**Product: round robot vacuum cleaner for hard floors**

**Who and why**
- For small flats: people who want a simple daily sweeper, with no app, map or dock.
- 200,000 a year.

**Our shop**
- We make appliance components on our own assembly lines. We and our suppliers do sheet metal, machining, die casting, plastics, electronics, rubber, foam, textiles, wire, springs and painting.

**Use**
- Dry, smooth indoor floors with dust, hair, salt, fine sand and small crumbs.
- Finds its own way off walls and chair legs.
- One control, with a light.

**Targets**
- Body at most 280 mm across; soft sweeping parts may project. Passes under furniture 70 mm high.
- At most 600 g.
- At least 0.2 m/s.
- Sweeps at least 20 mm beyond the rim.
- Suction 0.003 bar (300 Pa).
- Draws 3.6 W and runs 1.1 hours on a charge.
- Holds at least 150 ml of dust and empties without tools.
- Stops within 2 s if a motor jams.
- Survives a 50 N push down on the front rim.

**Must fit**
- Any 5 V USB-C lead, with a plug grip up to 12.35 x 6.5 mm. Full in 5 hours.
- An accessory wiping cloth with loop backing, under the body.

**Safety**
- IEC 60335-1 and 60335-2-2.
- A child's finger of 5.6 mm must not reach the fan, even with the dust container out.

The designer's answer:

## What 3.6 W and 70 mm leave

1.1 h at 3.6 W is 4.0 Wh. The fan motor takes 0.55 A at 3.7 V, or 2.0 W, so about 1.6 W is left for driving, steering and sweeping together.

I work with 450 g as the mass budget. The pieces add up to about 520 g by estimate, so loads use 5 N. The worst outside load is the 50 N hand on the front rim.

The height decides the stack over the fan, from the floor up:
- underside at 8 mm
- fan motor from 10.5 to 23
- impeller from 25.5 to 35.5
- fan cover up to 38.1
- tray floor at 40.2, filter at 46.5
- lid top at 62

## Choices weighed

| Question | Option | At the brief's limits | Result |
|---|---|---|---|
| Getting off walls | Two driven wheels, bump switches, a third motor for brushes | 1.6 W split over three motors, each with its own losses | Loses |
| | One fixed motor over a freely swivelling turret | No bump sensor; a blocked turret turns itself | Chosen |
| Pick-up | Driven roller, 30 mm | Lifts the tray's front floor by some 13 mm over 2,900 mm²: 38 ml lost, and one more drive | Loses |
| | Narrow mouth with scraper | Needs fast air; leaves heavy grains | Chosen |
| Brush drive | Gear train | 81 mm to each brush: two idlers of 31.5 mm a side, and a hair jam reaches the motor | Loses |
| | Round belts | Slip when a brush jams | Chosen |
| Energy | Three NiMH AA cells | About 80 g | Loses |
| | One 18650 lithium cell, 1.5 Ah | 5.6 Wh, 44 g | Chosen |

## A turret that steers by being blocked

The motor's worm turns a 30-tooth wheel. Its 15-tooth pinion turns a 36-tooth gear on the turret shaft, and equal mitre gears turn the axle. The ratio is 30 × 36/15 = 72. At 10,500 rpm the axle makes 146 rpm, which on 30 mm tyres is 0.23 m/s.

The shaft's torque also tries to swing the turret, and mainly the tyres' grip resists it. If the mass centre lies near the middle, the turret carries 5 × 65/145 = 2.2 N. At friction 0.6 each tyre then holds 0.67 N. With a rolling radius of 15 mm and a half track of 18 mm, the first tyre slips at 2 × 0.67/(1/15 + 1/18) = 11 mN·m, and the turret starts to swing.

- **Available:** 18 mN·m rated at the turret shaft. Belts and brushes take about half, which leaves 9 mN·m, or 0.6 N of push.
- **Needed to roll:** about 0.25 N at 5 % rolling resistance, plus the drag of scraper and bristles.
- **When blocked:** the motor's peak of 90 mN·m is far above the 11 mN·m that swings the turret.

So the bumper can be fixed, and no wire enters the turret. A ring 22 mm across under the gearbox bears on the turret's top and keeps it level. In its well of radius 31 the tyres' rounded corners sweep 26.7 mm.

## Brushes that turn opposite ways

Two meshing gears on top of the gearbox turn opposite ways at 350 rpm. Belts on pulleys of 9.5 and 19 mm bring the brushes to 175 rpm, both sweeping inward to the mouth. The brush centres lie 105 mm from the middle. With 45 mm of reach, the bristles pass the rim by 25 mm.

## Keeping the air fast and the dust in

The mouth is about 60 by 5 mm, some 270 mm². At 1.4 l/s that gives 5 m/s. The tray's chimney is just as narrow, so dust doesn't drop back on the way up. It ends at z 51, above the filter.

Below that height the tray holds 4,400 mm² × 28.6 mm in the trough and 9,700 mm² × 9.6 mm over the fan. Less chimney and filter seat, this is about 190 ml.

The 60 mm impeller has a tip speed of 28 m/s at 9,000 rpm, and ½ρv² is 480 Pa. A 50 mm one would give only (50/60)² = 0.69 of the pressure. Foam gaskets 3 mm thick, squeezed to 2.1, seal the tray to mouth, fan and lid.

## Pieces, materials and processes

At 200,000 a year nearly every shape earns a mould. Main walls are mostly 1.2 to 1.5 mm, with draft of 0.6 to 1 degree on most deep walls.

| Pieces | Material | Process | What it asks of the shape |
|---|---|---|---|
| Base, top shell, bumper, lid, trim ring, button, keepers, mouth, fan cover, clamps, clamp bar, turret and cap | ABS | Injection moulding | Main shut-offs lean 3 degrees; slides for exhaust slots, port and window recess |
| Tray, filter ring, impeller, wheels, brush hubs | PP | Injection moulding | Wheels part on the rim, under the tyre; hubs are drilled for tufts |
| Gearbox halves, gears, worm, spindles, pulleys | Acetal | Injection moulding | Each gearbox half has its three shaft bores in one core |
| Three gear shafts, axle | Steel C10C, nickel plated | Cold heading | Steps as shoulders, knurls under pressed parts |
| Tyres | Natural rubber | Compression moulding | Parted at the tread's edge |
| Scraper | TPE | Extruded, cut to length | Constant T section |
| Gaskets, filter, patches, cell pad, bumper window | Foam, felt, hook tape, rubber, PC film | Die cutting | Flat blanks |
| Light pipe | PC | Injection moulding | Polished cavity |
| Two boards | FR4 | Etched and reflowed; switch and sockets soldered in afterwards | |

Bought: a 130 and a 300 size motor, the cell, belts, tufts, switch, connectors, capacitors, rear pins, retaining clips, and 34 screws, all 2.6 x 8.

## Leads that can't be swapped

All leads lie in the base, so the shell lifts off free. The plugs of drive motor, fan, cell and charger differ in series or number of poles, so no two can change places. The long leads run under hooks on the floor, clear of the belts. The port is a rectangle of 13.4 by 7.2 mm, which passes a square-cornered plug grip and lets the shell go straight down past the socket.

The controller stops both motors after 1 s over 1.6 A. A stalled drive draws at least 1.6 A on top of the fan's 0.52 A, so it trips. A stalled fan draws 1.55 A beside the drive's 0.45 A, but less when pulsed, so the limit has to be checked there too.

## Building and opening it

1. Close the gearbox on shafts and motor and screw it to the base. Fit turret, axle and cap from below.
2. Click in the rear wheels. Fit spindles, pulleys, clips and belts.
3. Fit scraper, mouth and fan, then cell, boards and leads, button and tray.
4. Fit bumper, ring and lid to the shell, lower it and drive six screws from below.
5. Add patches and brushes.

The tray lifts out under the lid, and the brushes pull off by hand. The axle with its wheels comes out from below, behind the turret's cap. Fan, gearbox, cell and boards are behind the six screws.

## Verdict on each target

- **Body:** met, 250 mm across and 62 high.
- **Mass:** met, about 520 g by estimate; over my own 450 g budget.
- **Speed:** 0.23 m/s at 3.7 V, but not shown down to the cut-off. A cut-off at 3.2 V would miss it, as (13,000 × 3.2/3.7 − 2,500)/72 gives 121 rpm, or 0.19 m/s. So the controller cuts off at 3.4 V, where the same sum gives 131 rpm, or 0.21 m/s. That is barely enough: 0.08 V lost over fuses, shunt and transistor would already miss it, and the 2,500 rpm lost under load is a guess. So that drop has to be worked out, the ratio of 72 lowered to suit, and the speed measured at 3.4 V.
- **Sweep past the rim:** met diagonally forward, 25 mm; straight to the side it is only 2 mm, a miss if the brief means there too. Then the brushes have to reach 18 mm further; the buyer has yet to say.
- **Suction 300 Pa:** to be tested. 300 Pa × 1.4 l/s is 0.42 W out of 0.94 W at the shaft, or 0.89 W with the fan pulsed down, a lot to ask of so small a fan. If the 300 Pa is wanted at the mouth, the filter's 120 Pa comes on top, which makes 0.59 W. So impeller, spiral and filter have to be reworked first.
- **3.6 W:** not shown yet; by estimated currents just reached at 3.7 V, with the fan pulsed. At full power 0.45 + 0.55 A is 3.7 W, which is just over. So the fan has a transistor of its own, through which the controller pulses it down to 3.6/3.7 − 0.45 = 0.52 A, less what light and stair sensors draw. The suction has to be tested at that. A full cell's 4.2 V would make it 4.1 W, so the pulsing must follow the voltage, and the draw be measured.
- **1.1 hours:** to be tested. 1.5 Ah at 0.97 A is 1.5 h, less what is left at the 3.4 V cut-off. The 1.1 h take 1.07 Ah, so 0.43 Ah may stay in the cell; with one of 1.2 Ah it would be only 0.13 Ah.
- **Dust:** met, about 190 ml, emptied without tools.
- **Pick-up of the listed dirt:** to be tested. Crumbs as heavy as rice would stay behind; whether such count as small is a question for the buyer. If they do, the driven roller has to come in after all.
- **Getting off walls and legs:** to be tested on several floors.
- **One control with a light:** met.
- **Jam stop:** to be tested; the controller is to stop both motors after 1 s.
- **50 N on the front rim:** to be tested. The bumper's ribs come down on the base's rim; if the two front feet of 0.7 x 1.5 mm take it all, they bear 24 MPa.
- **USB-C:** drawn for grips up to the full 12.35 x 6.5 mm. Round ends would foul the corners of the squarer ones, so the port is a rectangle. The plug goes in at 11.5 degrees to the port's sides, which leaves 0.2 mm on the tighter side and 0.35 mm above and below. The charger board has as much play on its screws, so the port must be widened. Leads with USB-C at both ends to be tested: they give power only if there is a 5.1 kΩ resistor on each CC pin, so the charger board carries both. Charge time to be tested: 3.8 h at 0.4 A plus the taper.
- **Cloth:** held by two hook patches. They end 6.5 mm above the floor, so how thick the cloth must be to wipe has to be worked out.
- **Finger:** met, the fan grille's gaps are under 5 mm.
- **IEC 60335:** to be tested.

One thing is missed that I can't accept: nothing senses a stair edge, and the robot could drop on someone below. The turret can drive it any way, so the base needs downward infrared sensors all round its rim that stop the drive at an edge and keep it off, even if the button is pressed, until the robot is lifted away; they may take a larger controller, and the stopping has to be tested. Their number, their places clear of the brushes, their windows and their leads have to be worked out. The model below doesn't have them, and they must be in before release.

Trade-offs I accept:
- Without a roller, grains as heavy as rice stay on the floor, if the buyer agrees.
- The way across the room is random.
- The tray's bay has no floor and no interlock, so with the tray out only the grille guards the fan.
- The brush hubs clear the floor by 3 mm, so door strips may stop it.

Still open: the fan runs on its motor's sleeve bearings, whose life is unproven and has to be tested for daily use.

design.py (build123d, millimetres) builds the pieces and their assembly, and ends with product, the parts list, where each made piece names the folder of its shop programs. Its other words: bodies: what moves as one, the first standing still; joins: how the copies of a body hold; joints: a tree, each at 0 in the pose drawn; after: joints that move first; holds_by: the pair that keeps a setting, or hand, or load; stops: copies that meet at the end of a range; couples: gears, screws, belts and cables; rolls: how it runs on the floor; cables: drawn only; order: each copy with the way it comes from, and how far; show: about six seconds of the product at work; comes_out: pulls right out; along: threaded on before the wire is fixed; limbs: a latch, tab or flap that bends as part of its piece; yearly: how many are made in a year; spec: the ratings, loads, sizes and flows of such a product; drives: what moves each axis. Part 1 of 3:

FILE: design.py
"""A round bump-and-go robot vacuum cleaner. It stands on its wheels and heads toward +y."""

import math

from build123d import *


# Mouldings and their screws
WALL = 1.5
THIN = 1.3
LEAST = 1.2
DRAFT = 1.0
DEEP_DRAFT = 0.6
SHUT_DRAFT = 3  # wherever the halves of a mould shut on each other
INSIDE_R = WALL / 2  # corners between walls
OUTSIDE_R = INSIDE_R + WALL
ROOT_R, SLIM_ROOT_R = LEAST / 2, 0.4  # roots of ribs and bosses; the slim one where a face that shows would sink
PLAY = 0.2  # on the diameter of a running bore
SHAFT_PLAY = 0.12  # the same for the gear shafts, whose bores are formed on ground pins
END_PLAY = 0.2  # left when a gear or wheel is pressed home
GLUE_GAP = 0.08
GRIP = 0.06  # on the diameter of a pressed bore; the crests of the shaft's knurl come on top
SCREW_D, SCREW_L, SCREW_HEAD_D, SCREW_HEAD_H = 2.6, 8, 4.9, 2.15
PILOT_D, CLEAR_D, BOSS_D = 2.1, 3.0, 5.6

# Outer skin
BODY_R = 125
TOP_Z, SHOULDER_Z, SKIRT_Z = 62, 59, 18
DECK_Z = TOP_Z - WALL
SHOULDER_R = BODY_R - (SHOULDER_Z - SKIRT_Z) * math.tan(math.radians(DEEP_DRAFT))
CROWN_R = 118
GROOVE_IN, GROOVE_OUT, GROOVE_Z = 112.8, 115.8, 59.4
GROOVE_UNDER = GROOVE_Z - THIN
RING_TOP, RING_PLAY = 61.3, 0.3
RING_FLAT_X = GROOVE_OUT - 0.65  # a flat on each side of the ring sinks a gate, whose vestige stands up to 0.5 proud
GAP_REAR, GAP_FRONT, GAP_X, GAP_Z = 3.4, 9.4, 119.5, 31
WINDOW_Z, WINDOW_H, WINDOW_END_Y, WINDOW_SUNK, WINDOW_T = 31, 7, 32, 0.3, 0.25
VENTS, VENT_PITCH, VENT_W, VENT_L, VENT_Z, VENT_LEAN = 8, 5.3, 2.6, 21, 37.5, 7
PORT_TURN, PORT_Z, PORT_W, PORT_H = 11.5, 53, 13.4, 7.2
SEAM, SEAM_DEPTH = 0.6, 0.4
BUTTON_Y, BUTTON_W, BUTTON_CORNER = 57, 45, 13
LIGHT_Y, LIGHT_D = 72.5, 2.4
LID_HALF, LID_FRONT, LID_REAR_R, LID_FRONT_CORNER, LID_REAR_CORNER = 74, 27, 104.5, 16, 28
LEAF_FRONT_W, LEAF_REAR_W, LEAF_DEPTH, LEAF_GAP = 63, 54.5, 5, 1.6
RECESS_W, RECESS_END_R = 33, 111.8

# Lid hinge and catch, tray bay and button guide
HINGE_Y, HINGE_Z, HINGE_PIN_D, LID_SWING = 34.5, 57.4, 3.4, 100
NECK_X, NECK_W, NECK_T = 25, 10, 2.6
FORK_X, FORK_W, KEEPER_X, KEEPER_Z, KEEPER_T = 32, 3, 36.5, 53, 2.5
LEDGE_Z, LEDGE_W = 59, 3.5
BAY_INSET, BAY_Z, FUNNEL = 6, 44, 35
CATCH_Y, CATCH_W, CATCH_T, CATCH_Z, BARB = -102, 15, 1.5, 47.4, 0.9  # the edge that the hook catches under
COLLAR_Z, BUTTON_TRAVEL, BUTTON_PRELOAD = 56.3, 2.2, 0.3

# Base
BASE_Z, BASE_R, BASE_ROUND, BASE_RIM_Z = 8, 123.1, 8, 21
FLOOR_Z = BASE_Z + WALL
DENT_X = 121
TOWER_Z, TOWER_BORE = 48, 5.6
TOWERS = [(s * x, y) for x, y in ((53, 92), (113.7, -12), (65.6, -93.6)) for s in (-1, 1)]
BUMPER_EAR_R, BUMPER_EAR_Z, BUMPER_EAR_W, BUMPER_EAR_TURNS = 107, 52, 7.6, (18, 90, 162)
RIB_X, RIB_FRONT, RIB_REAR, RIB_H = 39, 24, -8, 7
PATCH_X, PATCH_Y, PATCH_W, PATCH_T = 62, -4, 26, 1.5

# Turret and wheels
TURRET_Y, WELL_R, WELL_Z = 80, 31, 32
ROOF_Z = WELL_Z + WALL
WHEEL_D, WHEEL_W, TRACK = 30, 10, 36
AXLE_Z, AXLE_D, AXLE_SEAT_D, WHEEL_SEAT_D, AXLE_L, WHEEL_CAP = WHEEL_D / 2, 3.6, 3, 2.6, 45, 1.2
TURRET_R, TURRET_HALF, TURRET_TOP, TURRET_NECK_Z, TURRET_SCREW_Y = 16.5, 12, 31, 32.7, 12.8
THRUST_R = 11
MITRE_MODULE, MITRE_TEETH, MITRE_TOE, MITRE_BACK, MITRE_HUB = 0.8, 16, 4.2, 7.6, 8.5
TYRE_T, TYRE_STRETCH = 3, 0.9
REAR_X, REAR_Y, REAR_D, REAR_W, REAR_PIN_D, REAR_PIN_L = 70, -65, 24, 8, 2, 20
REAR_Z = REAR_D / 2
JAW_TIP, JAW_ROOT, JAW_SLIT, JAW_BARB = 7.6, 18, 1, 0.5

# Brushes
BRUSH_X, BRUSH_Y, BRUSH_R, TUFTS = 82, 66, 45, 6
LEFT_BRUSH_TURN, RIGHT_BRUSH_TURN = 23, 45
BRISTLE_D, BRISTLE_PITCH, TUFT_FAN_ACROSS, TUFT_FAN_UP = 0.42, 0.49, 3.8, 1.9
# Brush drive
TUFT_D, TUFT_ROOT_L, TUFT_WALL, TUFT_Z, TUFT_DROOP = 2.5, 5.2, 1, 6.2, 10
TUFT_GRIP = 0.09
TUFT_BEND = 2.5  # how far the floor bends the tips up
HUB_R, HUB_TOP = 11.5, 13.5
POCKET_R, POCKET_Z, POST_Z = 13.5, 16, 51
HEX_AF, HEX_Z, HEX_L = 4, 6.6, 8
JOURNAL_LOW_D, JOURNAL_TOP_D, SEAT_D, SPINDLE_TOP, SPINDLE_FLAT = 4.4, 3.8, 3, 59, 1.1
SEAT_PLAY, SPINDLE_BARB = 0.1, 0.35
BELT_Z, BELT_D, SMALL_PULLEY_D, BIG_PULLEY_D = 55, 1.5, 9.5, 19
CLIP_GROOVE_D, CLIP_D, CLIP_T, CLIP_Z = 2.3, 6, 0.6, BELT_Z + 2.1  # DIN 6799

# Gearbox, in its own frame about the turret shaft
BOX_TURN, BOX_WALL, ROOM_CORNER = 45, 1.5, 0.9
MOTOR_D, MOTOR_FLATS, MOTOR_L, MOTOR_SHAFT_D, MOTOR_SHAFT_L, MOTOR_BOSS_D = 20.1, 15.1, 25, 2, 9, 6.1  # 130 can
BOX_FLOOR = ROOF_Z + BOX_WALL
SPLIT_Z = BOX_FLOOR + MOTOR_FLATS / 2
DOME_Z, TAKE_OFF_Z = 47.8, 49.4
WORM_MODULE, WORM_D, WORM_TURNS, WHEEL_TEETH = 0.5, 5, 4, 30
MODULE, PINION_TEETH, OUTPUT_TEETH, TAKE_OFF_TEETH, BACKLASH = 0.6, 15, 36, 20, 0.14
WHEEL_FACE, OUTPUT_FACE = 3.2, 4.4
SHAFT_D, COLLAR_D, SHAFT_Z, SHAFT_L = 2, 2.6, 32.5, 24.5
TURRET_SHAFT_Z, TURRET_SHAFT_L = 19, 28
IDLER_Z, WORM_WHEEL_TOP = SPLIT_Z - END_PLAY, DOME_Z - BOX_WALL - END_PLAY
OUTPUT_Z = BOX_FLOOR + 0.6
STAGE = MODULE * (PINION_TEETH + OUTPUT_TEETH) / 2
SPREAD = math.degrees(math.asin(MODULE * TAKE_OFF_TEETH / 2 / STAGE))
WHEEL_AT = Vector(STAGE, 0).rotate(Axis.Z, 90 - BOX_TURN + SPREAD)
IDLER_AT = Vector(STAGE, 0).rotate(Axis.Z, 90 - BOX_TURN - SPREAD)
WORM_AT = WHEEL_AT + Vector(0, (WORM_MODULE * WHEEL_TEETH + WORM_D) / 2)
WORM_REACH = 10.5
MOTOR_X = WORM_AT.X - WORM_REACH
COVER_SCREWS = [((-26, 9.4), 90), ((-12, 39), -90), ((16.2, -4.4), 165)]  # place, and the way to the wall
MOUNT_SCREWS = [((4.2, -18.4), 103), ((-18.4, 4.2), -13), ((24.6, 4), 170)]
COVER_EAR_T, SPIGOT_D, SPIGOT_H = 2.2, 4.2, 0.8
GEARBOX = Location((0, TURRET_Y, 0), (0, 0, BOX_TURN))

# Fan
FAN_Y, FAN_R, BLADES, EYE_R, GRILLE_R = -45, 30, 14, 17, 12
FAN_MOTOR_D, FAN_MOTOR_L, FAN_SHAFT_L, FAN_BOSS_D, FAN_HOLE_R, FAN_HOLE_D = 24.4, 12.5, 8, 6, 8, 1.7  # 300 can
FAN_MOTOR_Z = FLOOR_Z + 1 + FAN_MOTOR_L
IMPELLER_Z, IMPELLER_H = 25.5, 10
SPIRAL = [((0.5, 0.6), 32.8, 270, 360), ((-1.7, 0.6), 35, 0, 90), ((-1.7, -3.4), 39, 90, 202)]  # arcs: centre, radius, from, to
SPIRAL_Z, FAN_TOP = 24, 38.1
DUCT_HALF, DUCT_Y, HOOD_Z, DUCT_END_R = 20.8, -106, 49.4, 122.6
FAN_SCREWS = [((28.5, -16.5), 225), ((-31, -14), -45), ((-35.5, -84), 22), ((17, -88.5), 217)]
CLAMP_X, CLAMP_Z = 18, 17.6
FAN_LEAD_TURN = 112

# Suction mouth, tray and filter
MOUTH_Y, MOUTH_L, MOUTH_W, MOUTH_BOW, MOUTH_WALL, MOUTH_Z, MOUTH_TOP = 6.5, 60, 5, 1.5, 1.2, 3.5, 19.1  # 270 mm2, for 5 m/s
SCRAPER_Y, SCRAPER_L, SCRAPER_T, SCRAPER_Z = 1.7, 72, 1.2, 0.8
BAR_Y, BAR_Z, BAR_PITCH = -3.3, 16.2, 30
GASKET_W, GASKET_T, GASKET_GAP = 3, 3, 2.1  # soft polyurethane foam, 4 kPa when squeezed by 30 %
MOUTH_FLANGE = GASKET_W + 0.2
TRAY_INSET = BAY_INSET + 0.5
LID_GASKET_OUT, LID_GASKET_IN, LID_RIB_H = TRAY_INSET - 1.3, TRAY_INSET + LEAST + 1.3, 7
TRAY_Z, SHELF_Z, TRAY_TOP = MOUTH_TOP + GASKET_GAP, FAN_TOP + GASKET_GAP, DECK_Z - GASKET_GAP
SHELF_HALF, SHELF_FRONT, TROUGH_REAR, CHIMNEY_Z = 47, -4, -44, 51
TROUGH_STOPS, SHELF_STOPS, STOP_D = [(-RIB_X, 12), (RIB_X, 12)], [(-6, -91), (6, -91)], 2.4
FILTER_D, FILTER_T, FILTER_Z, FILTER_GRIP = 40, 1.5, 46.5, 0.45  # open polyester felt, to pass 1.4 l/s at 120 Pa

# Electrics
CELL_X, CELL_Y, CELL_Z, CELL_D, CELL_L, CELL_SCREW_X = 87, -8, 20, 18.6, 68, 14.5  # protected 18650
CELL_ROOM, PAD_T = 70.4, 1.5
BOARD_T, BOARD_Z, BOARD_HALF, BOARD_REAR, BOARD_FRONT, TONGUE_HALF, TONGUE_Y = 1.6, 45.8, 39, -19, 7, 8, 19
BOARD_SCREWS = [(-18, 1), (18, 1)]
SWITCH_W, SWITCH_H, STEM_W, STEM_Z, SWITCH_PITCH, SWITCH_ROWS = 8.5, 8.2, 3.3, 12.5, 2.5, 5
PH_PITCH, PH_H = 2, 6  # JST PH
XH_PITCH, XH_H, XH_REACH, XH_PLUG_REACH, XH_PIN_Z = 2.5, 6.1, 9.2, 11.5, 3.4  # JST XH, side entry
EH_PITCH, EH_H, EH_L, EH_SIDES, EH_PLUG_H = 2.5, 6, 7.5, (-1.6, 2.2), 8.1  # JST EH: the fan has a series of its own, so that no lead fits another's socket
SOCKETS = {"charger": (33, -11, 4), "drive": (-33, 1.5, 2)}  # x, y, poles
FAN_SOCKET, FAN_POLES = (-33, -11), 2
CELL_SOCKET, CELL_POLES = (BOARD_HALF - XH_REACH, 0.8), 3
MAIN_BOARD = Location((0, BUTTON_Y, BOARD_Z))
USB_W, USB_H, USB_L, USB_MOUTH_R = 8.94, 3.2, 6.8, 122.8  # USB type C receptacle
CHARGER_TOP = PORT_Z - USB_H / 2
CHARGER_SCREWS = [(11.5, 10.3), (28, 13.2)]
CHARGER_OUTLINE = [(-5.2, 0.6), (5.2, 0.6), (32, 5.4), (32, 22.6), (-9, 22.6), (-9, 2.4)]  # the bay's wall behind it takes the push of the plug
CHARGER_LEADS = [(18.4 + 3.7 * k, 20.2) for k in range(4)]  # cell, thermistor, status, ground
CHARGER_Z, CHARGER_BORE = CHARGER_TOP - BOARD_T, 4.2
CHARGER = Rot(0, 0, PORT_TURN) * Pos(0, -USB_MOUTH_R, CHARGER_Z)
WIRE_D, CELL_WIRE_D = 1, 1.3  # 26 and 22 AWG
WIRE_PITCH, WIRE_BEND, WIRE_TOP = 1.1, 3.4, 59.2  # the bend in diameters
FAN_WIRE_X, CHARGER_WIRE_X, CELL_WIRE_X = -52, 44, 56
WIRE_CLIPS = [(FAN_WIRE_X, 30, 2), (CHARGER_WIRE_X, 30, 4), (CHARGER_WIRE_X, -60, 4)]  # x, y, wires
HOOK_L, HOOK_UNDER = 4, FLOOR_Z + WIRE_D + 0.3

LOW = (Align.CENTER, Align.CENTER, Align.MIN)
HIGH = (Align.CENTER, Align.CENTER, Align.MAX)
CUT = Mode.SUBTRACT


# Features that the mouldings share

def lean(height, draft=DRAFT):
    return abs(height) * math.tan(math.radians(draft))


def polar(r, angle, centre=(0, 0)):
    return centre[0] + r * math.cos(math.radians(angle)), centre[1] + r * math.sin(math.radians(angle))


def flat(place, point=(0, 0)):
    """Where a point of a placed piece lies in plan."""
    p = (place * Pos(*point)).position
    return p.X, p.Y


def drafted(outline, root, tip, mode=Mode.ADD, draft=DRAFT):
    """A wall or pocket with this outline at height root, leaning in toward height tip."""
    solids = []
    for face in outline.faces():
        solid = Solid.extrude(face, (0, 0, abs(tip - root)))
        if draft:
            solid = solid.draft([side for side in solid.faces() if abs(side.normal_at().Z) < 0.5], Plane.XY, draft)
        solids.append(Pos(0, 0, root) * (solid if tip > root else solid.mirror(Plane.XY)))
    add(solids, mode=mode)


def posts(places, root, tip, d, mode=Mode.ADD, draft=DEEP_DRAFT):
    """Round bosses or cored holes, d across at the tip and wider at the root."""
    wide = d / 2 + lean(tip - root, draft)
    with Locations(*[(x, y, min(root, tip)) for x, y in places]):
        if draft:
            Cone(*((wide, d / 2) if tip > root else (d / 2, wide)), abs(tip - root), align=LOW, mode=mode)
        else:
            Cylinder(d / 2, abs(tip - root), align=LOW, mode=mode)


def holes(places, z0, z1, d):
    posts(places, z0, z1, d, CUT, 0)


def pilots(places, mouth, floor):
    """Cored holes for self-tapping screws."""
    posts(places, mouth, floor, PILOT_D - 2 * lean(floor - mouth, DEEP_DRAFT), CUT)


def at_height(edges, z):
    return edges.filter_by_position(Axis.Z, z - 0.01, z + 0.01)


def upright(edges):
    return edges.filter_by(lambda edge: abs((edge % 0.5).Z) > 0.9)


def roots(builder, z):
    """The edges along which walls and bosses rise from the flat faces at height z."""
    steep = [edge for face in builder.faces() if abs(face.normal_at().Z) < 0.1 and face.center().Z > z for edge in face.edges()]
    return at_height(builder.edges(), z).filter_by(lambda edge: edge in steep)


def round_roots(builder, z, radius=ROOT_R):
    """Rounds the edges that the last feature has left at height z."""
    fillet(at_height(builder.edges(Select.LAST), z), radius)


def turned(points, mode=Mode.ADD, rounds=()):
    """A section of (radius, height) points revolved about z; rounds gives (point, radius)."""
    with BuildSketch(Plane.XZ) as section:
        Polygon(*points, align=None)
        for point, radius in rounds:
            fillet(section.vertices().sort_by_distance(point)[0], radius)
    revolve(section.sketch, Axis.Z, mode=mode)


def across(points, x0, x1, mode=Mode.ADD, rounds=()):
    """A section of (y, z) points that runs from x0 to x1; rounds gives (point, radius)."""
    with BuildSketch(Plane.YZ.offset(x0)) as section:
        Polygon(*points, align=None)
        for point, radius in rounds:
            fillet(section.vertices().sort_by_distance(point)[0], radius)
    extrude(section.sketch, x1 - x0, dir=(1, 0, 0), mode=mode)


def plan(*boxes, corner=0):
    """Rectangles (x0, x1, y0, y1) in plan."""
    with BuildSketch() as outline:
        for x0, x1, y0, y1 in boxes:
            with Locations(((x0 + x1) / 2, (y0 + y1) / 2)):
                RectangleRounded(abs(x1 - x0), abs(y1 - y0), corner) if corner else Rectangle(abs(x1 - x0), abs(y1 - y0))
    return outline.sketch


def both_sides(x0, x1, y0, y1):
    return (x0, x1, y0, y1), (-x1, -x0, y0, y1)


def lugs(screws, width=BOSS_D + 0.4, reach=3.5):
    """Ears that reach from their screws to the wall beside them."""
    with BuildSketch() as outline:
        for at, way in screws:
            with Locations(polar(reach / 2, way, at)):
                SlotCenterToCenter(reach, width, rotation=way)
    return outline.sketch


def cup(radius, root, top, corner):
    """A drafted round cover that stands on height root, with its top edge rounded."""
    with BuildPart() as cover:
        posts([(0, 0)], root, top, 2 * radius, draft=DEEP_DRAFT)
        fillet(at_height(cover.edges(), top), corner)
    return cover.part


def hood(half, radius, root, axle, corner):
    """A drafted cover that stands on height root, round about an axle along x, with both ends rounded."""
    with BuildPart() as cover:
        drafted(plan((-half, half, -radius - 1, radius + 1)), root, axle + radius + 1)
        foot = radius + lean(axle - root + 1, 2)
        with BuildSketch(Plane.YZ):
            with BuildLine():
                Polyline((radius, axle), (foot, root - 1), (-foot, root - 1), (-radius, axle))
                ThreePointArc((-radius, axle), (0, axle + radius), (radius, axle))
            make_face()
        extrude(amount=half + 1, both=True, mode=Mode.INTERSECT)
        fillet([edge for edge in cover.edges() if abs(edge.center().X) > 1 and edge.center().Z > root + 0.01], corner)
    return cover.part


# Top shell, bumper, lid and button

def wall_r(z):
    return BODY_R - lean(z - SKIRT_Z, DEEP_DRAFT)


def lid_plan(inset):
    with BuildSketch() as outline:
        Circle(LID_REAR_R - inset)
        add(plan((inset - LID_HALF, LID_HALF - inset, -BODY_R, LID_FRONT - inset)), mode=Mode.INTERSECT)
        fillet(outline.vertices().group_by(Axis.Y)[-1], LID_FRONT_CORNER - inset)
        fillet(outline.vertices().group_by(Axis.Y)[0], LID_REAR_CORNER - inset)
    return outline.sketch


def leaf_plan(grow, front):
    rear = LID_FRONT - LEAF_DEPTH - grow
    half = lambda y: LEAF_FRONT_W / 2 - (LID_FRONT - y) * (LEAF_FRONT_W - LEAF_REAR_W) / 2 / LEAF_DEPTH + 1.3 * grow
    with BuildSketch() as outline:
        Polygon((-half(rear), rear), (half(rear), rear), (half(front), front), (-half(front), front), align=None)
        fillet(outline.vertices().group_by(Axis.Y)[0], 2 + grow)
    return outline.sketch


def button_plan(grow, y=0):
    half = BUTTON_W / 2 + grow
    return plan((-half, half, y - half, y + half), corner=BUTTON_CORNER + grow)


def rim_section(lip):
    """The sloping rim and the side wall outside the groove, whose wall goes down to height lip."""
    points = [(GROOVE_OUT, lip), (GROOVE_OUT, TOP_Z), (CROWN_R, TOP_Z), (SHOULDER_R, SHOULDER_Z), (BODY_R, SKIRT_Z), (BODY_R - WALL, SKIRT_Z),
              (wall_r(SHOULDER_Z - 1) - WALL, SHOULDER_Z - 1), (GROOVE_OUT + THIN, DECK_Z + 0.3), (GROOVE_OUT + THIN, lip)]
    return points, [(points[1], 0.4), (points[2], 6), (points[3], 1), (points[6], INSIDE_R), (points[7], INSIDE_R)]


def vent_sketch():
    """The exhaust slots and the charging port, seen from behind."""
    with BuildSketch(Plane.XZ.offset(GROOVE_OUT + 3)) as openings:
        with Locations((0, VENT_Z)), GridLocations(VENT_PITCH, 0, VENTS, 1):
            SlotOverall(VENT_L, VENT_W, rotation=90 + VENT_LEAN)
        with Locations((polar(USB_MOUTH_R - 0.5, PORT_TURN)[1], PORT_Z)):
            Rectangle(PORT_W, PORT_H)  # a plug's grip may have square corners
    return openings.sketch


def gaps():
    """The notch on each side between bumper and shell."""
    with BuildPart() as notches:
        drafted(plan(*both_sides(GAP_X, BODY_R + 3, GAP_REAR, GAP_FRONT + 8)), TOP_Z + 0.5, SKIRT_Z, draft=DEEP_DRAFT)
        fillet(upright(notches.edges()).filter_by(lambda edge: abs(edge.center().X) < GAP_X + 1 and edge.center().Y < GAP_FRONT), INSIDE_R)
    return notches.part


def gap_bevels():
    """Under each return the inner edge of the wall's end is bevelled, and so leans for the mould's shut-off."""
    sections = []
    for z, depth in ((SKIRT_Z, 0.7), (GAP_Z, 0.1)):
        x, y = wall_r(z) - WALL + depth, GAP_REAR + lean(TOP_Z + 0.5 - z, DEEP_DRAFT)
        with BuildSketch(Plane.XY.offset(z)) as section:
            Polygon((x, y), (x, GAP_FRONT + 4), (GAP_X - 1, GAP_FRONT + 4), (GAP_X - 1, y - 1), (x - 1, y - 1), align=None)
        sections.append(section.sketch)
    with BuildPart() as bevel:
        loft(sections, ruled=True)
    return [bevel.part, bevel.part.mirror(Plane.YZ)]


def bumper_room():
    """Where the bumper takes the place of the shell's rim and wall."""
    edge, foot = GROOVE_OUT - 0.1, GAP_FRONT + lean(GROOVE_UNDER - SKIRT_Z, SHUT_DRAFT)
    with BuildPart() as room:
        across([(GAP_FRONT, TOP_Z + 1), (GAP_FRONT, GROOVE_UNDER), (foot, SKIRT_Z), (BODY_R + 1, SKIRT_Z), (BODY_R + 1, TOP_Z + 1)], -BODY_R - 1, BODY_R + 1)
        turned([(0, SKIRT_Z), (edge + 2.2, SKIRT_Z), (edge, GROOVE_UNDER), (edge, TOP_Z + 1), (0, TOP_Z + 1)], CUT)
    return room.part


def finger_recess(grow):
    """The scoop behind the lid, or with grow its wall."""
    end = RECESS_END_R + grow / 2
    points = [(0, LEDGE_Z - grow), (LID_REAR_R + 2, LEDGE_Z - grow), (end, TOP_Z - 0.3 - grow), (end, TOP_Z), (0, TOP_Z)]
    with BuildPart() as scoop:
        turned(points, rounds=[(points[1], 8 + grow)])
        drafted(plan((-RECESS_W / 2 - grow, RECESS_W / 2 + grow, -BODY_R, 1.8 - LID_REAR_R)), TOP_Z + 1, SKIRT_Z, Mode.INTERSECT, 0)
        if grow:
            drafted(lid_plan(-SEAM / 2), TOP_Z, LEDGE_Z, CUT, 0)
    return scoop.part


def hook_room():
    """The way of the lid's hook past the ledge, the bay's wall and the bar, whose face leans as the hook swings."""
    with BuildPart() as room:
        drafted(plan((-CATCH_W / 2 - 2.8, CATCH_W / 2 + 2.8, CATCH_Y - lean(LEDGE_Z - CATCH_Z, SHUT_DRAFT), CATCH_Y + 7)), LEDGE_Z, BAY_Z, draft=SHUT_DRAFT)
    return room.part


def bay(grow):
    """The tray's bay, which opens in a funnel; with grow, its wall."""
    knee = LEDGE_Z - (BAY_INSET - LEDGE_W) / math.tan(math.radians(FUNNEL)) - lean(grow, FUNNEL / 2)
    top = LEDGE_Z - grow
    with BuildPart() as room:
        drafted(lid_plan(BAY_INSET - grow - lean(top - knee, FUNNEL)), top, knee, draft=FUNNEL)
        drafted(lid_plan(BAY_INSET - grow), knee, BAY_Z, draft=DEEP_DRAFT)
    return room.part


def neck_windows(front):
    """Where the lid's goosenecks swing and its pins go in, up to y = front."""
    with BuildPart() as windows:
        drafted(plan(*both_sides(NECK_X - NECK_W / 2 - 0.9, FORK_X + FORK_W / 2 + 0.9, LID_FRONT - BAY_INSET - 2, front)), DECK_Z, HINGE_Z - HINGE_PIN_D / 2 - 1.2, draft=SHUT_DRAFT)
    return windows.part


def behind_bumper():
    with BuildPart() as half:
        end = GAP_FRONT + 0.1
        across([(-BODY_R - 1, SKIRT_Z), (end, SKIRT_Z), (end + lean(TOP_Z + 1 - SKIRT_Z, DEEP_DRAFT), TOP_Z + 1), (-BODY_R - 1, TOP_Z + 1)], -BODY_R - 1, BODY_R + 1)
    return half.part


BUMPER_EARS = [polar(BUMPER_EAR_R, turn) for turn in BUMPER_EAR_TURNS]
RETURN_EDGE = (DENT_X + 1.6, SKIRT_Z + 4), (GAP_X + 1, TOP_Z - 2)  # the inner edge of the flange at each end of the bumper, as radius and height
KEEPERS = [(-KEEPER_X, HINGE_Y), (KEEPER_X, HINGE_Y)]


def make_top_shell():
    rim, rounds = rim_section(GROOVE_UNDER)
    taper = lean(TOP_Z - GROOVE_Z)
    deck = [(GROOVE_IN - THIN, GROOVE_UNDER), (GROOVE_IN - THIN, DECK_Z), (0, DECK_Z), (0, TOP_Z), (GROOVE_IN, TOP_Z), (GROOVE_IN + taper, GROOVE_Z), (GROOVE_OUT - taper, GROOVE_Z)]
    with BuildPart() as returns:  # the wall steps in behind each gap
        drafted(plan(*both_sides(GAP_X - WALL, BODY_R + 2, GAP_REAR - WALL, GAP_FRONT + 4)), TOP_Z, GAP_Z, draft=DEEP_DRAFT)
        turned([(wall_r(GAP_Z) - WALL, GAP_Z), (BODY_R + 4, GAP_Z), (BODY_R + 4, TOP_Z), (wall_r(TOP_Z) - WALL, TOP_Z)])
        fillet(upright(returns.edges(Select.NEW)).filter_by_position(Axis.Y, 1, GAP_REAR), INSIDE_R)
        fillet(upright(returns.edges()).filter_by(lambda edge: abs(edge.center().X) < GAP_X and 1 < edge.center().Y < GAP_REAR), OUTSIDE_R)
        drafted(plan((-BODY_R, BODY_R, -1, GAP_FRONT + 3)), TOP_Z, GAP_Z, Mode.INTERSECT, 0)
        turned([(0, SKIRT_Z - 1), (wall_r(SKIRT_Z) - 0.8, SKIRT_Z - 1), (SHOULDER_R - 0.8, SHOULDER_Z - 0.5), (CROWN_R, TOP_Z - 0.8), (0, TOP_Z - 0.8)], Mode.INTERSECT)
    with BuildPart() as bosses:  # the screw bosses under the groove, whose roots are rounded as far as it is wide
        posts([(0, 0)], GROOVE_UNDER, GROOVE_UNDER + 0.3, 2 * BODY_R)
        posts(TOWERS[2:], GROOVE_UNDER, TOWER_Z, BOSS_D - 0.3)
        round_roots(bosses, GROOVE_UNDER)
        turned([(GROOVE_IN - THIN, TOWER_Z), (GROOVE_OUT + THIN, TOWER_Z), (GROOVE_OUT + THIN, GROOVE_Z), (GROOVE_IN - THIN, GROOVE_Z)], Mode.INTERSECT)
    with BuildPart() as shell:
        turned(deck + rim[1:], rounds=rounds + [(deck[4], 0.4), (deck[1], INSIDE_R)])
        add([returns.part, bosses.part])
        pilots(TOWERS[2:], TOWER_Z, GROOVE_UNDER + 0.4)
        add([gaps(), *gap_bevels()], mode=CUT)
        add(bumper_room(), mode=CUT)
        extrude(vent_sketch(), 8, mode=CUT)
        # lid well with its ledge; the bay's wall guides the tray and keeps fingers and dirt from the works
        drafted(lid_plan(-SEAM / 2 - THIN), DECK_Z, LEDGE_Z - LEAST, draft=0)
        round_roots(shell, DECK_Z, INSIDE_R)
        add(bay(LEAST))
        fillet(shell.edges(Select.LAST).filter_by(lambda edge: edge.bounding_box().min.Z > BAY_Z + 1 and edge.bounding_box().size.Z < 0.01), OUTSIDE_R)
        drafted(lid_plan(-SEAM / 2), TOP_Z, LEDGE_Z, CUT, 0)
        round_roots(shell, LEDGE_Z)
        add(bay(0), mode=CUT)
        add(neck_windows(LID_FRONT + 3), mode=CUT)
        add(finger_recess(THIN))
        add(finger_recess(0), mode=CUT)
        # bar that the lid's hook catches under
        drafted(plan((-CATCH_W / 2 - 2, CATCH_W / 2 + 2, CATCH_Y - 1.9, CATCH_Y + 0.3)), LEDGE_Z - LEAST, CATCH_Z)
        add(hook_room(), mode=CUT)
        # button guide
        drafted(button_plan(SEAM / 2 + THIN + 0.2, BUTTON_Y), DECK_Z, COLLAR_Z)
        round_roots(shell, DECK_Z, INSIDE_R)
        drafted(button_plan(SEAM / 2 + 0.1, BUTTON_Y), COLLAR_Z, TOP_Z, CUT)
        # a rib over each hinge pin, which also clocks the keeper's fork
        pin = HINGE_PIN_D / 2
        drafted(plan(*both_sides(FORK_X - 0.45, FORK_X + 0.45, HINGE_Y - pin - 0.05, HINGE_Y + pin + 0.05)), DECK_Z, HINGE_Z + pin + PLAY / 2, draft=0)
        # screw bosses under the deck
        for places, end in ((TOWERS[:2], TOWER_Z), (BUMPER_EARS, BUMPER_EAR_Z), (KEEPERS, KEEPER_Z)):
            posts(places, DECK_Z, end, BOSS_D - 0.3)
            round_roots(shell, DECK_Z, SLIM_ROOT_R)
            pilots(places, end, DECK_Z + 0.4)
    return shell.part


def make_bumper():
    rim, rounds = rim_section(GROOVE_UNDER)
    with BuildPart() as returns:
        across([(GAP_FRONT, SKIRT_Z), (GAP_FRONT + 1.1, SKIRT_Z), (GAP_FRONT + 2, TOP_Z), (GAP_FRONT, TOP_Z)], -BODY_R, BODY_R)
        turned([RETURN_EDGE[0], (BODY_R - 0.8, RETURN_EDGE[0][1]), (SHOULDER_R - 0.8, SHOULDER_Z - 0.5), RETURN_EDGE[1]], Mode.INTERSECT)
    with BuildPart() as ear:  # between two ribs, whose feet stand on the base's rim under a tread
        tip, foot, half = BUMPER_EAR_R - 4, BASE_RIM_Z + 0.2, BUMPER_EAR_W / 2
        drafted(plan(*[(tip, BODY_R, y - 0.7, y + 0.7) for y in (-half, half)]), DECK_Z + 0.3, foot, draft=0.5)
        turned([(tip - 1, BUMPER_EAR_Z), (GROOVE_OUT - 0.4, BUMPER_EAR_Z), (GROOVE_OUT - 0.07, GROOVE_UNDER), (GROOVE_OUT + 0.5, GROOVE_UNDER), (GROOVE_OUT + 0.5, TOP_Z - 0.8),
                (CROWN_R, TOP_Z - 0.8), (SHOULDER_R - 1.2, SHOULDER_Z - 0.5), (BODY_R - 1.2, SKIRT_Z), (tip - 1, SKIRT_Z)], Mode.INTERSECT)
        with BuildSketch(Plane.XZ):
            Polygon((tip - 1, SKIRT_Z), (BASE_R - WALL - 0.3, SKIRT_Z), (BASE_R - WALL - 2, BUMPER_EAR_Z - 14), (tip - 1, BUMPER_EAR_Z - 2.5), align=None)
        extrude(amount=BUMPER_EAR_W, both=True, mode=CUT)
        drafted(plan((tip + 0.5, GROOVE_OUT - 0.8, -half, half)), BUMPER_EAR_Z, BUMPER_EAR_Z - WALL, draft=0)
        holes([(BUMPER_EAR_R, 0)], BUMPER_EAR_Z - 2, BUMPER_EAR_Z, CLEAR_D)
    with BuildPart() as bumper:
        turned(rim, rounds=rounds)
        add(returns.part)
        fillet(upright(bumper.edges(Select.NEW)).filter_by(lambda edge: edge.length > 10 and edge.center().Y > GAP_FRONT + 1), SLIM_ROOT_R)
        add(behind_bumper(), mode=CUT)
        add(window_recess(), mode=CUT)
        add([ear.part.rotate(Axis.Z, turn) for turn in BUMPER_EAR_TURNS])
        fillet(upright(bumper.edges(Select.NEW)).filter_by(lambda edge: edge.length > 10), SLIM_ROOT_R)
    return bumper.part


WINDOW_R = round(wall_r(WINDOW_Z) - WINDOW_SUNK - WINDOW_T, 1)
WINDOW_PLAY, WINDOW_CORNER = 0.15, 3


def window_recess():
    """The blind seat of the bumper's window: it opens outward, and is round at both ends."""
    half = WINDOW_H / 2
    with BuildPart() as recess:
        turned([(WINDOW_R, WINDOW_Z - half), (BODY_R + 1, WINDOW_Z - half - 0.2), (BODY_R + 1, WINDOW_Z + half + 0.2), (WINDOW_R, WINDOW_Z + half)])
        with BuildSketch(Plane.YZ):
            with Locations((WINDOW_END_Y + BODY_R / 2, WINDOW_Z)):
                RectangleRounded(BODY_R, WINDOW_H + 0.4, WINDOW_CORNER)
        extrude(amount=BODY_R + 2, both=True, mode=Mode.INTERSECT)
    return recess.part


def make_bumper_window():
    """A dark self-adhesive film on the floor of the recess."""
    low, high = WINDOW_Z - WINDOW_H, WINDOW_Z + WINDOW_H
    with BuildPart() as window:
        turned([(WINDOW_R, low), (WINDOW_R + WINDOW_T, low), (WINDOW_R + WINDOW_T, high), (WINDOW_R, high)])
        with BuildSketch(Plane.YZ):
            with Locations((WINDOW_END_Y + 2 * WINDOW_PLAY + BODY_R / 2, WINDOW_Z)):
                RectangleRounded(BODY_R, WINDOW_H - 2 * WINDOW_PLAY, WINDOW_CORNER)
        extrude(amount=BODY_R + 2, both=True, mode=Mode.INTERSECT)
    return window.part


def make_trim_ring():
    inner, outer = GROOVE_IN + RING_PLAY, GROOVE_OUT - RING_PLAY
    with BuildPart() as ring:
        turned([(inner, GROOVE_Z), (outer, GROOVE_Z), (outer, RING_TOP), (inner, RING_TOP)])
        drafted(plan((-RING_FLAT_X, RING_FLAT_X, -BODY_R, BODY_R)), GROOVE_Z, RING_TOP, Mode.INTERSECT, 0)
    return ring.part


LEAF_FRONT = LID_FRONT + SEAM / 2 - LEAF_GAP
NECK_IN = HINGE_Y - LEAF_FRONT
NECK_FOOT = HINGE_Z - NECK_IN - NECK_T


def neck_flanks():
    """What lies between a gooseneck's flanks, which lean for the mould's shut-off in its bend."""
    half = NECK_W / 2 + lean(TOP_Z - HINGE_Z, SHUT_DRAFT)
    with BuildPart() as between:
        drafted(plan((NECK_X - half, NECK_X + half, LEAF_FRONT - NECK_T - 2, HINGE_Y + 4)), TOP_Z, NECK_FOOT - 1, draft=SHUT_DRAFT)
    return between.part


def gooseneck():
    pin = HINGE_PIN_D / 2
    with BuildPart() as neck:
        add(neck_flanks())
        with BuildSketch(Plane.YZ.offset(NECK_X)):
            with Locations((HINGE_Y, HINGE_Z)):
                Circle(NECK_IN + NECK_T)
                Circle(NECK_IN, mode=CUT)
            add(plan((HINGE_Y, HINGE_Y + 20, 0, TOP_Z), (0, HINGE_Y, HINGE_Z, 2 * TOP_Z)), mode=CUT)
            add(plan((LEAF_FRONT - NECK_T, LEAF_FRONT, HINGE_Z, DECK_Z)))
            Polygon((HINGE_Y - pin, HINGE_Z), (HINGE_Y - pin - 0.1, NECK_FOOT + 1), (HINGE_Y, NECK_FOOT), (HINGE_Y + pin - 0.3, NECK_FOOT + 0.5), (HINGE_Y + pin, HINGE_Z), align=None)
            with Locations((HINGE_Y, HINGE_Z)):
                Circle(pin)
        extrude(amount=NECK_W, both=True, mode=Mode.INTERSECT)
        with Locations(Plane.YZ.offset(NECK_X) * Pos(HINGE_Y, HINGE_Z)):
            Cylinder(pin, FORK_X + FORK_W / 2 - NECK_X, align=LOW)
    return neck.part


def make_lid():
    hook_y, tip_y, tip_z = CATCH_Y + 0.3, CATCH_Y - BARB, CATCH_Z - 0.05 - BARB
    rib = LID_GASKET_IN + ROOT_R + 0.1
    with BuildPart() as rest:  # the rib that stands on the ledge
        drafted(lid_plan(SEAM / 2 + 0.2), DECK_Z, LEDGE_Z, draft=0)
        drafted(lid_plan(SEAM / 2 + 1.4), DECK_Z, LEDGE_Z, CUT, 0)
        drafted(plan((-BODY_R, BODY_R, 5, BODY_R), (-RECESS_W / 2, RECESS_W / 2, -BODY_R, 0)), DECK_Z, LEDGE_Z, CUT, 0)
    with BuildPart() as stiffener:  # it keeps the lid flat on its gasket, well clear of the tray
        drafted(lid_plan(rib), DECK_Z, DECK_Z - LID_RIB_H)
        drafted(lid_plan(rib + LEAST), DECK_Z - LID_RIB_H, DECK_Z, CUT, DEEP_DRAFT)
    with BuildPart() as lid:
        drafted(lid_plan(SEAM / 2), TOP_Z, DECK_Z, draft=0)
        with BuildPart(mode=CUT):  # the lower front edge is relieved to swing past the deck
            drafted(plan((-BODY_R, BODY_R, 7, BODY_R)), DECK_Z, DECK_Z + 1.1, draft=0)
            drafted(lid_plan(SEAM / 2), DECK_Z + 1.1, DECK_Z, CUT, 45)
        with BuildPart(mode=CUT):  # the seam round the hinge leaf, and the wider gap in front of it
            drafted(leaf_plan(SEAM / 3, LID_FRONT + 1), TOP_Z, DECK_Z, draft=0)
            drafted(plan((-LID_HALF, LID_HALF, 0, LEAF_FRONT)), TOP_Z - SEAM_DEPTH, DECK_Z, CUT, 0)
            drafted(leaf_plan(-SEAM / 3, LEAF_FRONT), TOP_Z, DECK_Z, CUT, 0)
        add(stiffener.part)
        round_roots(lid, DECK_Z)
        add(rest.part)
        neck = gooseneck()
        add([neck, neck.mirror(Plane.YZ)])
        fillet(at_height(lid.edges(Select.LAST), DECK_Z).group_by(Axis.Y)[0], SLIM_ROOT_R)
        drafted(plan((-CATCH_W / 2, CATCH_W / 2, hook_y, hook_y + CATCH_T)), DECK_Z, tip_z - 3, draft=DEEP_DRAFT)
        round_roots(lid, DECK_Z)
        back = hook_y + 0.6
        across([(back, tip_z + back - tip_y), (tip_y, tip_z), (tip_y, tip_z - 0.4), (hook_y + 0.3, tip_z - 3), (back, tip_z - 3)], 0.5 - CATCH_W / 2, CATCH_W / 2 - 0.5)
    return lid.part


def make_lid_gasket():
    """It seals the lid on the tray's rim, wherever the tray lies in its bay."""
    with BuildPart() as gasket:
        drafted(lid_plan(LID_GASKET_OUT), 0, GASKET_T, draft=0)
        drafted(lid_plan(LID_GASKET_IN), 0, GASKET_T, CUT, 0)
    return gasket.part


def make_hinge_keeper():
    """A fork that takes the lid's pin from below."""
    fork, slot = FORK_X - KEEPER_X, HINGE_PIN_D / 2 + PLAY / 2
    with BuildPart() as keeper:
        drafted(plan((fork - FORK_W / 2 - 0.1, 3.2, -3.7, 3.7), corner=0.6), KEEPER_Z, KEEPER_Z - KEEPER_T, draft=0)
        drafted(plan((fork - FORK_W / 2, fork + FORK_W / 2, -slot - WALL, slot + WALL)), KEEPER_Z, DECK_Z - 0.2, draft=DEEP_DRAFT)
        drafted(plan((fork - FORK_W, fork + FORK_W, -slot - 0.03, slot + 0.03)), DECK_Z, HINGE_Z - slot, CUT, DEEP_DRAFT)
        holes([(0, 0)], KEEPER_Z - KEEPER_T, KEEPER_Z, CLEAR_D)
    return keeper.part


def make_button():
    stem_top, light = BOARD_Z + BOARD_T + STEM_Z - BUTTON_PRELOAD, [(0, LIGHT_Y - BUTTON_Y)]
    with BuildPart() as button:
        drafted(button_plan(-SEAM / 2 + 0.15), COLLAR_Z, TOP_Z)
        fillet(button.faces().sort_by(Axis.Z)[-1].edges(), 0.3)
        drafted(button_plan(1.2), COLLAR_Z, COLLAR_Z - LEAST, draft=0)  # the switch's spring holds this flange up against the guide
        drafted(button_plan(-1.4), COLLAR_Z - LEAST, DECK_Z, CUT)
        round_roots(button, DECK_Z, INSIDE_R)
        half = STEM_W / 2 + 0.3  # loose socket: pushed at an edge, the button rocks on its flange and the stem
        drafted(plan((-half - 1, half + 1, -half - 1, half + 1), corner=1), DECK_Z, stem_top - 1.7, draft=0)
        round_roots(button, DECK_Z, SLIM_ROOT_R)
        drafted(plan((-half, half, -half, half)), stem_top - 2, stem_top, CUT, 0)
        posts(light, DECK_Z, DECK_Z - 1.4, LIGHT_D + 2.2, draft=0)
        round_roots(button, DECK_Z, SLIM_ROOT_R)
        holes(light, DECK_Z - 2, TOP_Z, LIGHT_D + 2 * GLUE_GAP)
    return button.part


def make_light_pipe():
    collar, foot = DECK_Z - 1.4, BOARD_Z + BOARD_T + 2 * BUTTON_TRAVEL + 1
    with BuildPart() as pipe:
        turned([(0, foot), (LIGHT_D / 2, foot), (LIGHT_D / 2 + 0.2, collar - 1), (LIGHT_D / 2 + 0.6, collar - 1), (LIGHT_D / 2 + 0.6, collar), (LIGHT_D / 2, collar),
                (LIGHT_D / 2, TOP_Z - 0.2), (LIGHT_D / 2 - 0.2, TOP_Z), (0, TOP_Z)])
    return pipe.part



def spiral_plan(grow, end=-BODY_R - 5):
    """The fan's chamber and its duct to the exhaust slots."""
    half = DUCT_HALF + grow
    with BuildSketch() as outline:
        with BuildLine():
            arcs = []
            for (x, y), r, start, end_angle in SPIRAL:
                start += 0 if arcs else 3.5 * grow  # the tongue is as thick as two walls meet
                arcs.append(CenterArc((x, FAN_Y + y), r + grow, start, end_angle - start))
            knee = IntersectingLine(arcs[-1] @ 1, arcs[-1] % 1, Edge.make_line((-half, 0), (-half, end))) @ 1
            elbow = (half, DUCT_Y + 2 + 0.35 * grow)
            Polyline(knee, (-half, end), (half, end), elbow, arcs[0] @ 0)
        make_face()
        fillet(outline.vertices().sort_by_distance(arcs[0] @ 0)[0], 0.6)
        fillet(outline.vertices().sort_by_distance(knee)[0], 10 - grow)
        fillet(outline.vertices().sort_by_distance(elbow)[0], 3 + grow)
    return outline.sketch


def mouth_plan(grow):
    half, rear, side = MOUTH_L / 2 + grow, MOUTH_Y - grow, MOUTH_Y + MOUTH_W - MOUTH_BOW + grow
    with BuildSketch() as outline:
        with BuildLine():
            Polyline((-half, side), (-half, rear), (half, rear), (half, side))
            ThreePointArc((half, side), (0, MOUTH_Y + MOUTH_W + grow), (-half, side))
        make_face()
        fillet(outline.vertices(), 1.4 + grow)
    return outline.sketch


BRUSHES = [(-BRUSH_X, BRUSH_Y), (BRUSH_X, BRUSH_Y)]
REAR_WHEELS = [(-REAR_X, REAR_Y), (REAR_X, REAR_Y)]
BAR_SCREWS = [(k * BAR_PITCH, BAR_Y) for k in (-1, 0, 1)]
CLAMP_SCREWS = [(-CLAMP_X, FAN_Y), (CLAMP_X, FAN_Y)]
CELL_SCREWS = [(CELL_X - CELL_SCREW_X, CELL_Y), (CELL_X + CELL_SCREW_X, CELL_Y)]
MOUNTS = [flat(GEARBOX, at) for at, _ in MOUNT_SCREWS]
BOARD_POSTS = [flat(MAIN_BOARD, at) for at in BOARD_SCREWS]
CHARGER_POSTS = [flat(CHARGER, at) for at in CHARGER_SCREWS]
GEAR_SHAFTS = [(at.X, at.Y) for at in (WHEEL_AT, IDLER_AT)]
LEAD_NOTCH = Pos(0, FAN_Y) * Rot(0, 0, FAN_LEAD_TURN)
OUTPUT_BOSS_D, WHEEL_BOSS_D = AXLE_D + 3, SHAFT_D + 3


PIN_SEAT_R, PIN_END = REAR_PIN_D / 2 + 0.02, REAR_PIN_L / 2 + 0.4
JAW_Y, JAW_TOP = REAR_PIN_D / 2 + 0.2, REAR_Z - REAR_PIN_D / 2


def axle_slot():
    """The seat of a rear wheel's pin, flared and open from below."""
    r = PIN_SEAT_R
    with BuildPart() as slot:
        with BuildSketch(Plane.YZ):
            with BuildLine():
                side = [(r, REAR_Z), (r, FLOOR_Z), (r + 0.6, BASE_Z - 1)]
                Polyline(*side, *[(-y, z) for y, z in side[::-1]])
                ThreePointArc((-r, REAR_Z), (0, REAR_Z + r), (r, REAR_Z))
            make_face()
        extrude(amount=PIN_END, both=True)
    return slot.part


def jaw_windows():
    """The openings in the floor that set the two jaws of a rear pin free."""
    with BuildPart() as windows:
        sides = JAW_Y - JAW_SLIT - 0.1, JAW_Y + THIN + JAW_SLIT + 0.1
        drafted(plan(*both_sides(JAW_TIP - JAW_SLIT, JAW_ROOT, *sides)), BASE_Z - 1, FLOOR_Z, draft=SHUT_DRAFT)
        drafted(plan(*both_sides(JAW_TIP - JAW_SLIT, JAW_TIP, *sides)), BASE_Z - 1, FLOOR_Z + ROOT_R, draft=SHUT_DRAFT)  # through the root of the wheel's hood
    return windows.part


def pin_jaws():
    """Two springy arms along a rear pin; their barbs click in under its ends."""
    barb = REAR_PIN_D / 2 - JAW_BARB
    with BuildPart() as jaw:
        across([(JAW_Y, BASE_Z), (JAW_Y + THIN, BASE_Z), (JAW_Y + THIN, JAW_TOP), (JAW_Y, JAW_TOP)], JAW_TIP, JAW_ROOT + THIN)
        across([(JAW_Y, BASE_Z + 0.6), (JAW_Y, JAW_TOP), (barb, JAW_TOP), (barb, JAW_TOP - 0.5)], JAW_TIP, JAW_TIP + 2)
        drafted(plan((JAW_ROOT, JAW_ROOT + THIN, JAW_Y - 1.5, JAW_Y + THIN + 1.5)), FLOOR_Z, JAW_TOP, draft=0)
    return [jaw.part, jaw.part.mirror(Plane.YZ)]


def hook_windows():
    """The openings in the floor under the wire hooks."""
    with BuildPart() as windows:
        drafted(plan(*[(x - n * WIRE_PITCH / 2 - 0.4, x + n * WIRE_PITCH / 2 + 0.4, y - HOOK_L / 2 - 0.4, y + HOOK_L / 2 + 0.4) for x, y, n in WIRE_CLIPS]), BASE_Z - 1, HOOK_UNDER, draft=5)
    return windows.part


def floor_ribs():
    """Each runs from the turret's well past the mouth to a screw boss of the fan."""
    with BuildSketch() as outline:
        for s, (boss, _) in zip((1, -1), FAN_SCREWS):
            way = [polar(WELL_R + WALL / 2, -90 + s * 35, (0, TURRET_Y)), (s * RIB_X, RIB_FRONT), (s * RIB_X, RIB_REAR), boss]
            for a, b in zip(way, way[1:]):
                SlotCenterPoint((Vector(a) + Vector(b)) / 2, b, LEAST)
    return outline.sketch

def make_base():
    turret = [(0, TURRET_Y)]
    with BuildPart() as base:
        turned([(0, BASE_Z - 1), (BODY_R + 1, BASE_Z - 1), (BODY_R + 1, BASE_RIM_Z), (BASE_R - WALL + 0.1, BASE_RIM_Z), (BASE_R - WALL - 0.1, FLOOR_Z), (0, FLOOR_Z)],
               rounds=[((BASE_R - WALL, FLOOR_Z), BASE_ROUND - WALL)])
        # spiral and duct, with a notch for the fan's leads
        with BuildPart():
            drafted(spiral_plan(WALL + 0.3), FLOOR_Z - 0.5, SPIRAL_Z, draft=DEEP_DRAFT)
            drafted(spiral_plan(0, -BODY_R - 8), SPIRAL_Z, FLOOR_Z - 1, CUT, DEEP_DRAFT)
            posts([(0, 0)], BASE_Z, SPIRAL_Z + 1, 2 * DUCT_END_R, Mode.INTERSECT)
            drafted(LEAD_NOTCH * plan((FAN_R, FAN_R + 12, -1.6, 1.6)), SPIRAL_Z, SPIRAL_Z - 1.8, CUT, 0)
        # fan motor's socket, turret well, brush pockets, wheel hoods, screw towers, collar of the mouth
        posts([(0, FAN_Y)], FLOOR_Z, FLOOR_Z + 3, FAN_MOTOR_D + 2.8, draft=0)
        with Locations(*turret):
            add(cup(WELL_R + WALL, BASE_Z, ROOF_Z, OUTSIDE_R))
        wheel_hood = hood(REAR_W / 2 + 1 + WALL, REAR_D / 2 + 1.5 + WALL, BASE_Z, REAR_Z, OUTSIDE_R)
        with Locations(*BRUSHES):
            add(cup(POCKET_R + WALL, BASE_Z, POCKET_Z + WALL, OUTSIDE_R))
        with Locations(*REAR_WHEELS):
            add(wheel_hood)
        posts(TOWERS, BASE_Z, TOWER_Z, TOWER_BORE + 2 * THIN)
        posts(CHARGER_POSTS, BASE_Z, CHARGER_Z, CHARGER_BORE + 2)
        drafted(mouth_plan(MOUTH_WALL + WALL), FLOOR_Z, MOUTH_TOP - MOUTH_WALL)
        # ribs keep the floor from sagging under the gaskets, and carry the tray's front stops
        drafted(floor_ribs(), FLOOR_Z, FLOOR_Z + RIB_H, draft=DEEP_DRAFT)
        posts(TROUGH_STOPS, FLOOR_Z, TRAY_Z, STOP_D)
        # saddles and end stops for the cell
        r = CELL_D / 2
        drafted(plan(*[(CELL_X - r + 1, CELL_X + r - 1, CELL_Y + y - 0.65, CELL_Y + y + 0.65) for y in (-22, 22)]), FLOOR_Z, CELL_Z - 3, draft=DEEP_DRAFT)
        with Locations(Location((CELL_X, CELL_Y, CELL_Z), (90, 0, 0))):
            Cylinder(r + 0.15, CELL_L, mode=CUT)
        drafted(plan(*[(CELL_X - 6, CELL_X + 6, CELL_Y + s * CELL_ROOM / 2, CELL_Y + s * (CELL_ROOM / 2 + THIN)) for s in (-1, 1)]), FLOOR_Z, CELL_Z - 4, draft=DEEP_DRAFT)
        # screw bosses and brush posts
        drafted(lugs(FAN_SCREWS, 1.2, 4.6), FLOOR_Z, SPIRAL_Z - 1, draft=DEEP_DRAFT)
        bosses = (([at for at, _ in FAN_SCREWS], FLOOR_Z, SPIRAL_Z), (CLAMP_SCREWS, FLOOR_Z, CLAMP_Z), (BAR_SCREWS, FLOOR_Z, BAR_Z), (CELL_SCREWS, FLOOR_Z, CELL_Z),
                  (MOUNTS, ROOF_Z, SPLIT_Z - BOX_WALL), (BOARD_POSTS, ROOF_Z, BOARD_Z))
        for places, root, end in bosses:
            posts(places, root - 0.5, end, BOSS_D - 0.3)
        posts(BRUSHES, POCKET_Z + WALL, POST_Z, JOURNAL_TOP_D + 3.6)
        # the roots of all these are rounded
        for z in (FLOOR_Z, POCKET_Z + WALL, ROOF_Z):
            fillet(roots(base, z), ROOT_R)
        for places, root, end in bosses:
            pilots(places, end, root - 0.5)
        holes([(0, FAN_Y)], FAN_MOTOR_Z - FAN_MOTOR_L, FLOOR_Z + 3, FAN_MOTOR_D + PLAY)
        holes([(0, FAN_Y)], FLOOR_Z, FLOOR_Z + 3, FAN_MOTOR_D - 2.4)
        with BuildPart(mode=Mode.PRIVATE) as pin_stops:  # behind and at both ends of a rear pin
            back = -PIN_SEAT_R
            drafted(plan((-PIN_END - THIN, PIN_END + THIN, back - THIN, back), *both_sides(PIN_END, PIN_END + THIN, back, JAW_Y - JAW_SLIT)), FLOOR_Z, REAR_Z, draft=0)
        with Locations(*REAR_WHEELS):
            add(pin_stops.part)
        # the rim steps in at each gap, and a tab there clocks the shell
        drafted(plan(*both_sides(DENT_X - WALL - 0.2, BODY_R, GAP_REAR - 2.4, GAP_FRONT + 2.4)), BASE_Z, BASE_RIM_Z)
        drafted(plan(*both_sides(DENT_X - WALL + 0.1, DENT_X, GAP_REAR + 0.6, GAP_FRONT - 0.1)), BASE_RIM_Z, GAP_Z - 0.3)
        drafted(plan(*both_sides(DENT_X - 0.25, BODY_R + 3, GAP_REAR - 0.6, GAP_FRONT + 0.6)), BASE_Z - 1, BASE_RIM_Z, CUT)
        # wire hooks, each with a kerb that the wires are pressed past
        for x, y, n in WIRE_CLIPS:
            left, right, span = x - n * WIRE_PITCH / 2, x + n * WIRE_PITCH / 2, (y - HOOK_L / 2, y + HOOK_L / 2)
            drafted(plan((left, right + WALL, *span)), FLOOR_Z, HOOK_UNDER + THIN, draft=0)
            drafted(plan((left - 0.8 - THIN, left - 0.8, *span)), FLOOR_Z, HOOK_UNDER, draft=0)
        # all that is cored from below
        with Locations(*turret):
            add(cup(WELL_R, BASE_Z - 1, WELL_Z, INSIDE_R), mode=CUT)
        holes(turret, WELL_Z, ROOF_Z, 2 * THRUST_R + 0.15)
        holes([flat(GEARBOX, at) for at in GEAR_SHAFTS], WELL_Z, ROOF_Z, WHEEL_BOSS_D + 0.6)
        with BuildPart(mode=Mode.PRIVATE) as bore:
            low, top = (JOURNAL_LOW_D + PLAY) / 2, (JOURNAL_TOP_D + PLAY) / 2
            turned([(0, POCKET_Z), (low, POCKET_Z), (low, POCKET_Z + 3), (top, POST_Z - 3), (top, POST_Z), (0, POST_Z)])
        with Locations(*BRUSHES):
            add([cup(POCKET_R, BASE_Z - 1, POCKET_Z, INSIDE_R), bore.part], mode=CUT)
        wheel_room, pin_room, windows, jaws = hood(REAR_W / 2 + 1, REAR_D / 2 + 1.5, BASE_Z - 1, REAR_Z, INSIDE_R), axle_slot(), jaw_windows(), pin_jaws()
        with Locations(*REAR_WHEELS):
            for room in (wheel_room, pin_room, windows):
                add(room, mode=CUT)
            add(jaws)
        add(hook_windows(), mode=CUT)
        posts(CHARGER_POSTS, BASE_Z - 1, CHARGER_Z - SCREW_L, CHARGER_BORE - 0.4, CUT)
        pilots(CHARGER_POSTS, CHARGER_Z, CHARGER_Z - SCREW_L)
        posts(TOWERS, BASE_Z - 1, TOWER_Z - WALL, TOWER_BORE, CUT)
        holes(TOWERS, TOWER_Z - WALL, TOWER_Z, CLEAR_D + 0.2)
        drafted(mouth_plan(MOUTH_WALL + 0.2), MOUTH_TOP - MOUTH_WALL, BASE_Z - 1, CUT, DEEP_DRAFT)
        drafted(plan((-SCRAPER_L / 2 - 0.2, SCRAPER_L / 2 + 0.2, SCRAPER_Y - SCRAPER_T / 2 - 0.1, SCRAPER_Y + SCRAPER_T / 2 + 0.1)), FLOOR_Z, BASE_Z - 1, CUT, 0)
        # outer skin
        turned([(0, BASE_Z - 2), (0, BASE_Z), (BASE_R - 0.1, BASE_Z), (BASE_R + 0.1, BASE_RIM_Z), (BODY_R + 5, BASE_RIM_Z), (BODY_R + 5, BASE_Z - 2)], CUT, [((BASE_R - 0.1, BASE_Z), BASE_ROUND)])
    return base.part


def fan_hood(grow, roof, top, corner):
    """The room over the fan up to height roof, which steps up to height top at the exhaust; with grow, its wall."""
    brow, foot, end = (DUCT_Y - 0.7 + grow, top), (DUCT_Y + 0.3 + grow, roof), -BODY_R - 8
    with BuildPart() as room:
        drafted(spiral_plan(grow, end), SPIRAL_Z, top + 1, draft=DEEP_DRAFT)
        across([(end - 1, top), brow, foot, (0, roof), (0, top + 2), (end - 1, top + 2)], -BODY_R, BODY_R, CUT, [(brow, corner + 0.3), (foot, INSIDE_R + OUTSIDE_R + 0.3 - corner)])
        fillet(room.edges().filter_by_position(Axis.Z, roof - 0.01, top + 0.01).filter_by_position(Axis.Y, FAN_Y, 0), corner)  # runs on all round the roof
    return room.part


def duct_end():
    """What lies short of the duct's open end, which leans for the mould's shut-off."""
    with BuildPart() as inside:
        posts([(0, 0)], SPIRAL_Z, HOOD_Z + 1, 2 * (DUCT_END_R + 0.3 - lean(HOOD_Z + 1 - SPIRAL_Z, SHUT_DRAFT)), draft=SHUT_DRAFT)
    return inside.part
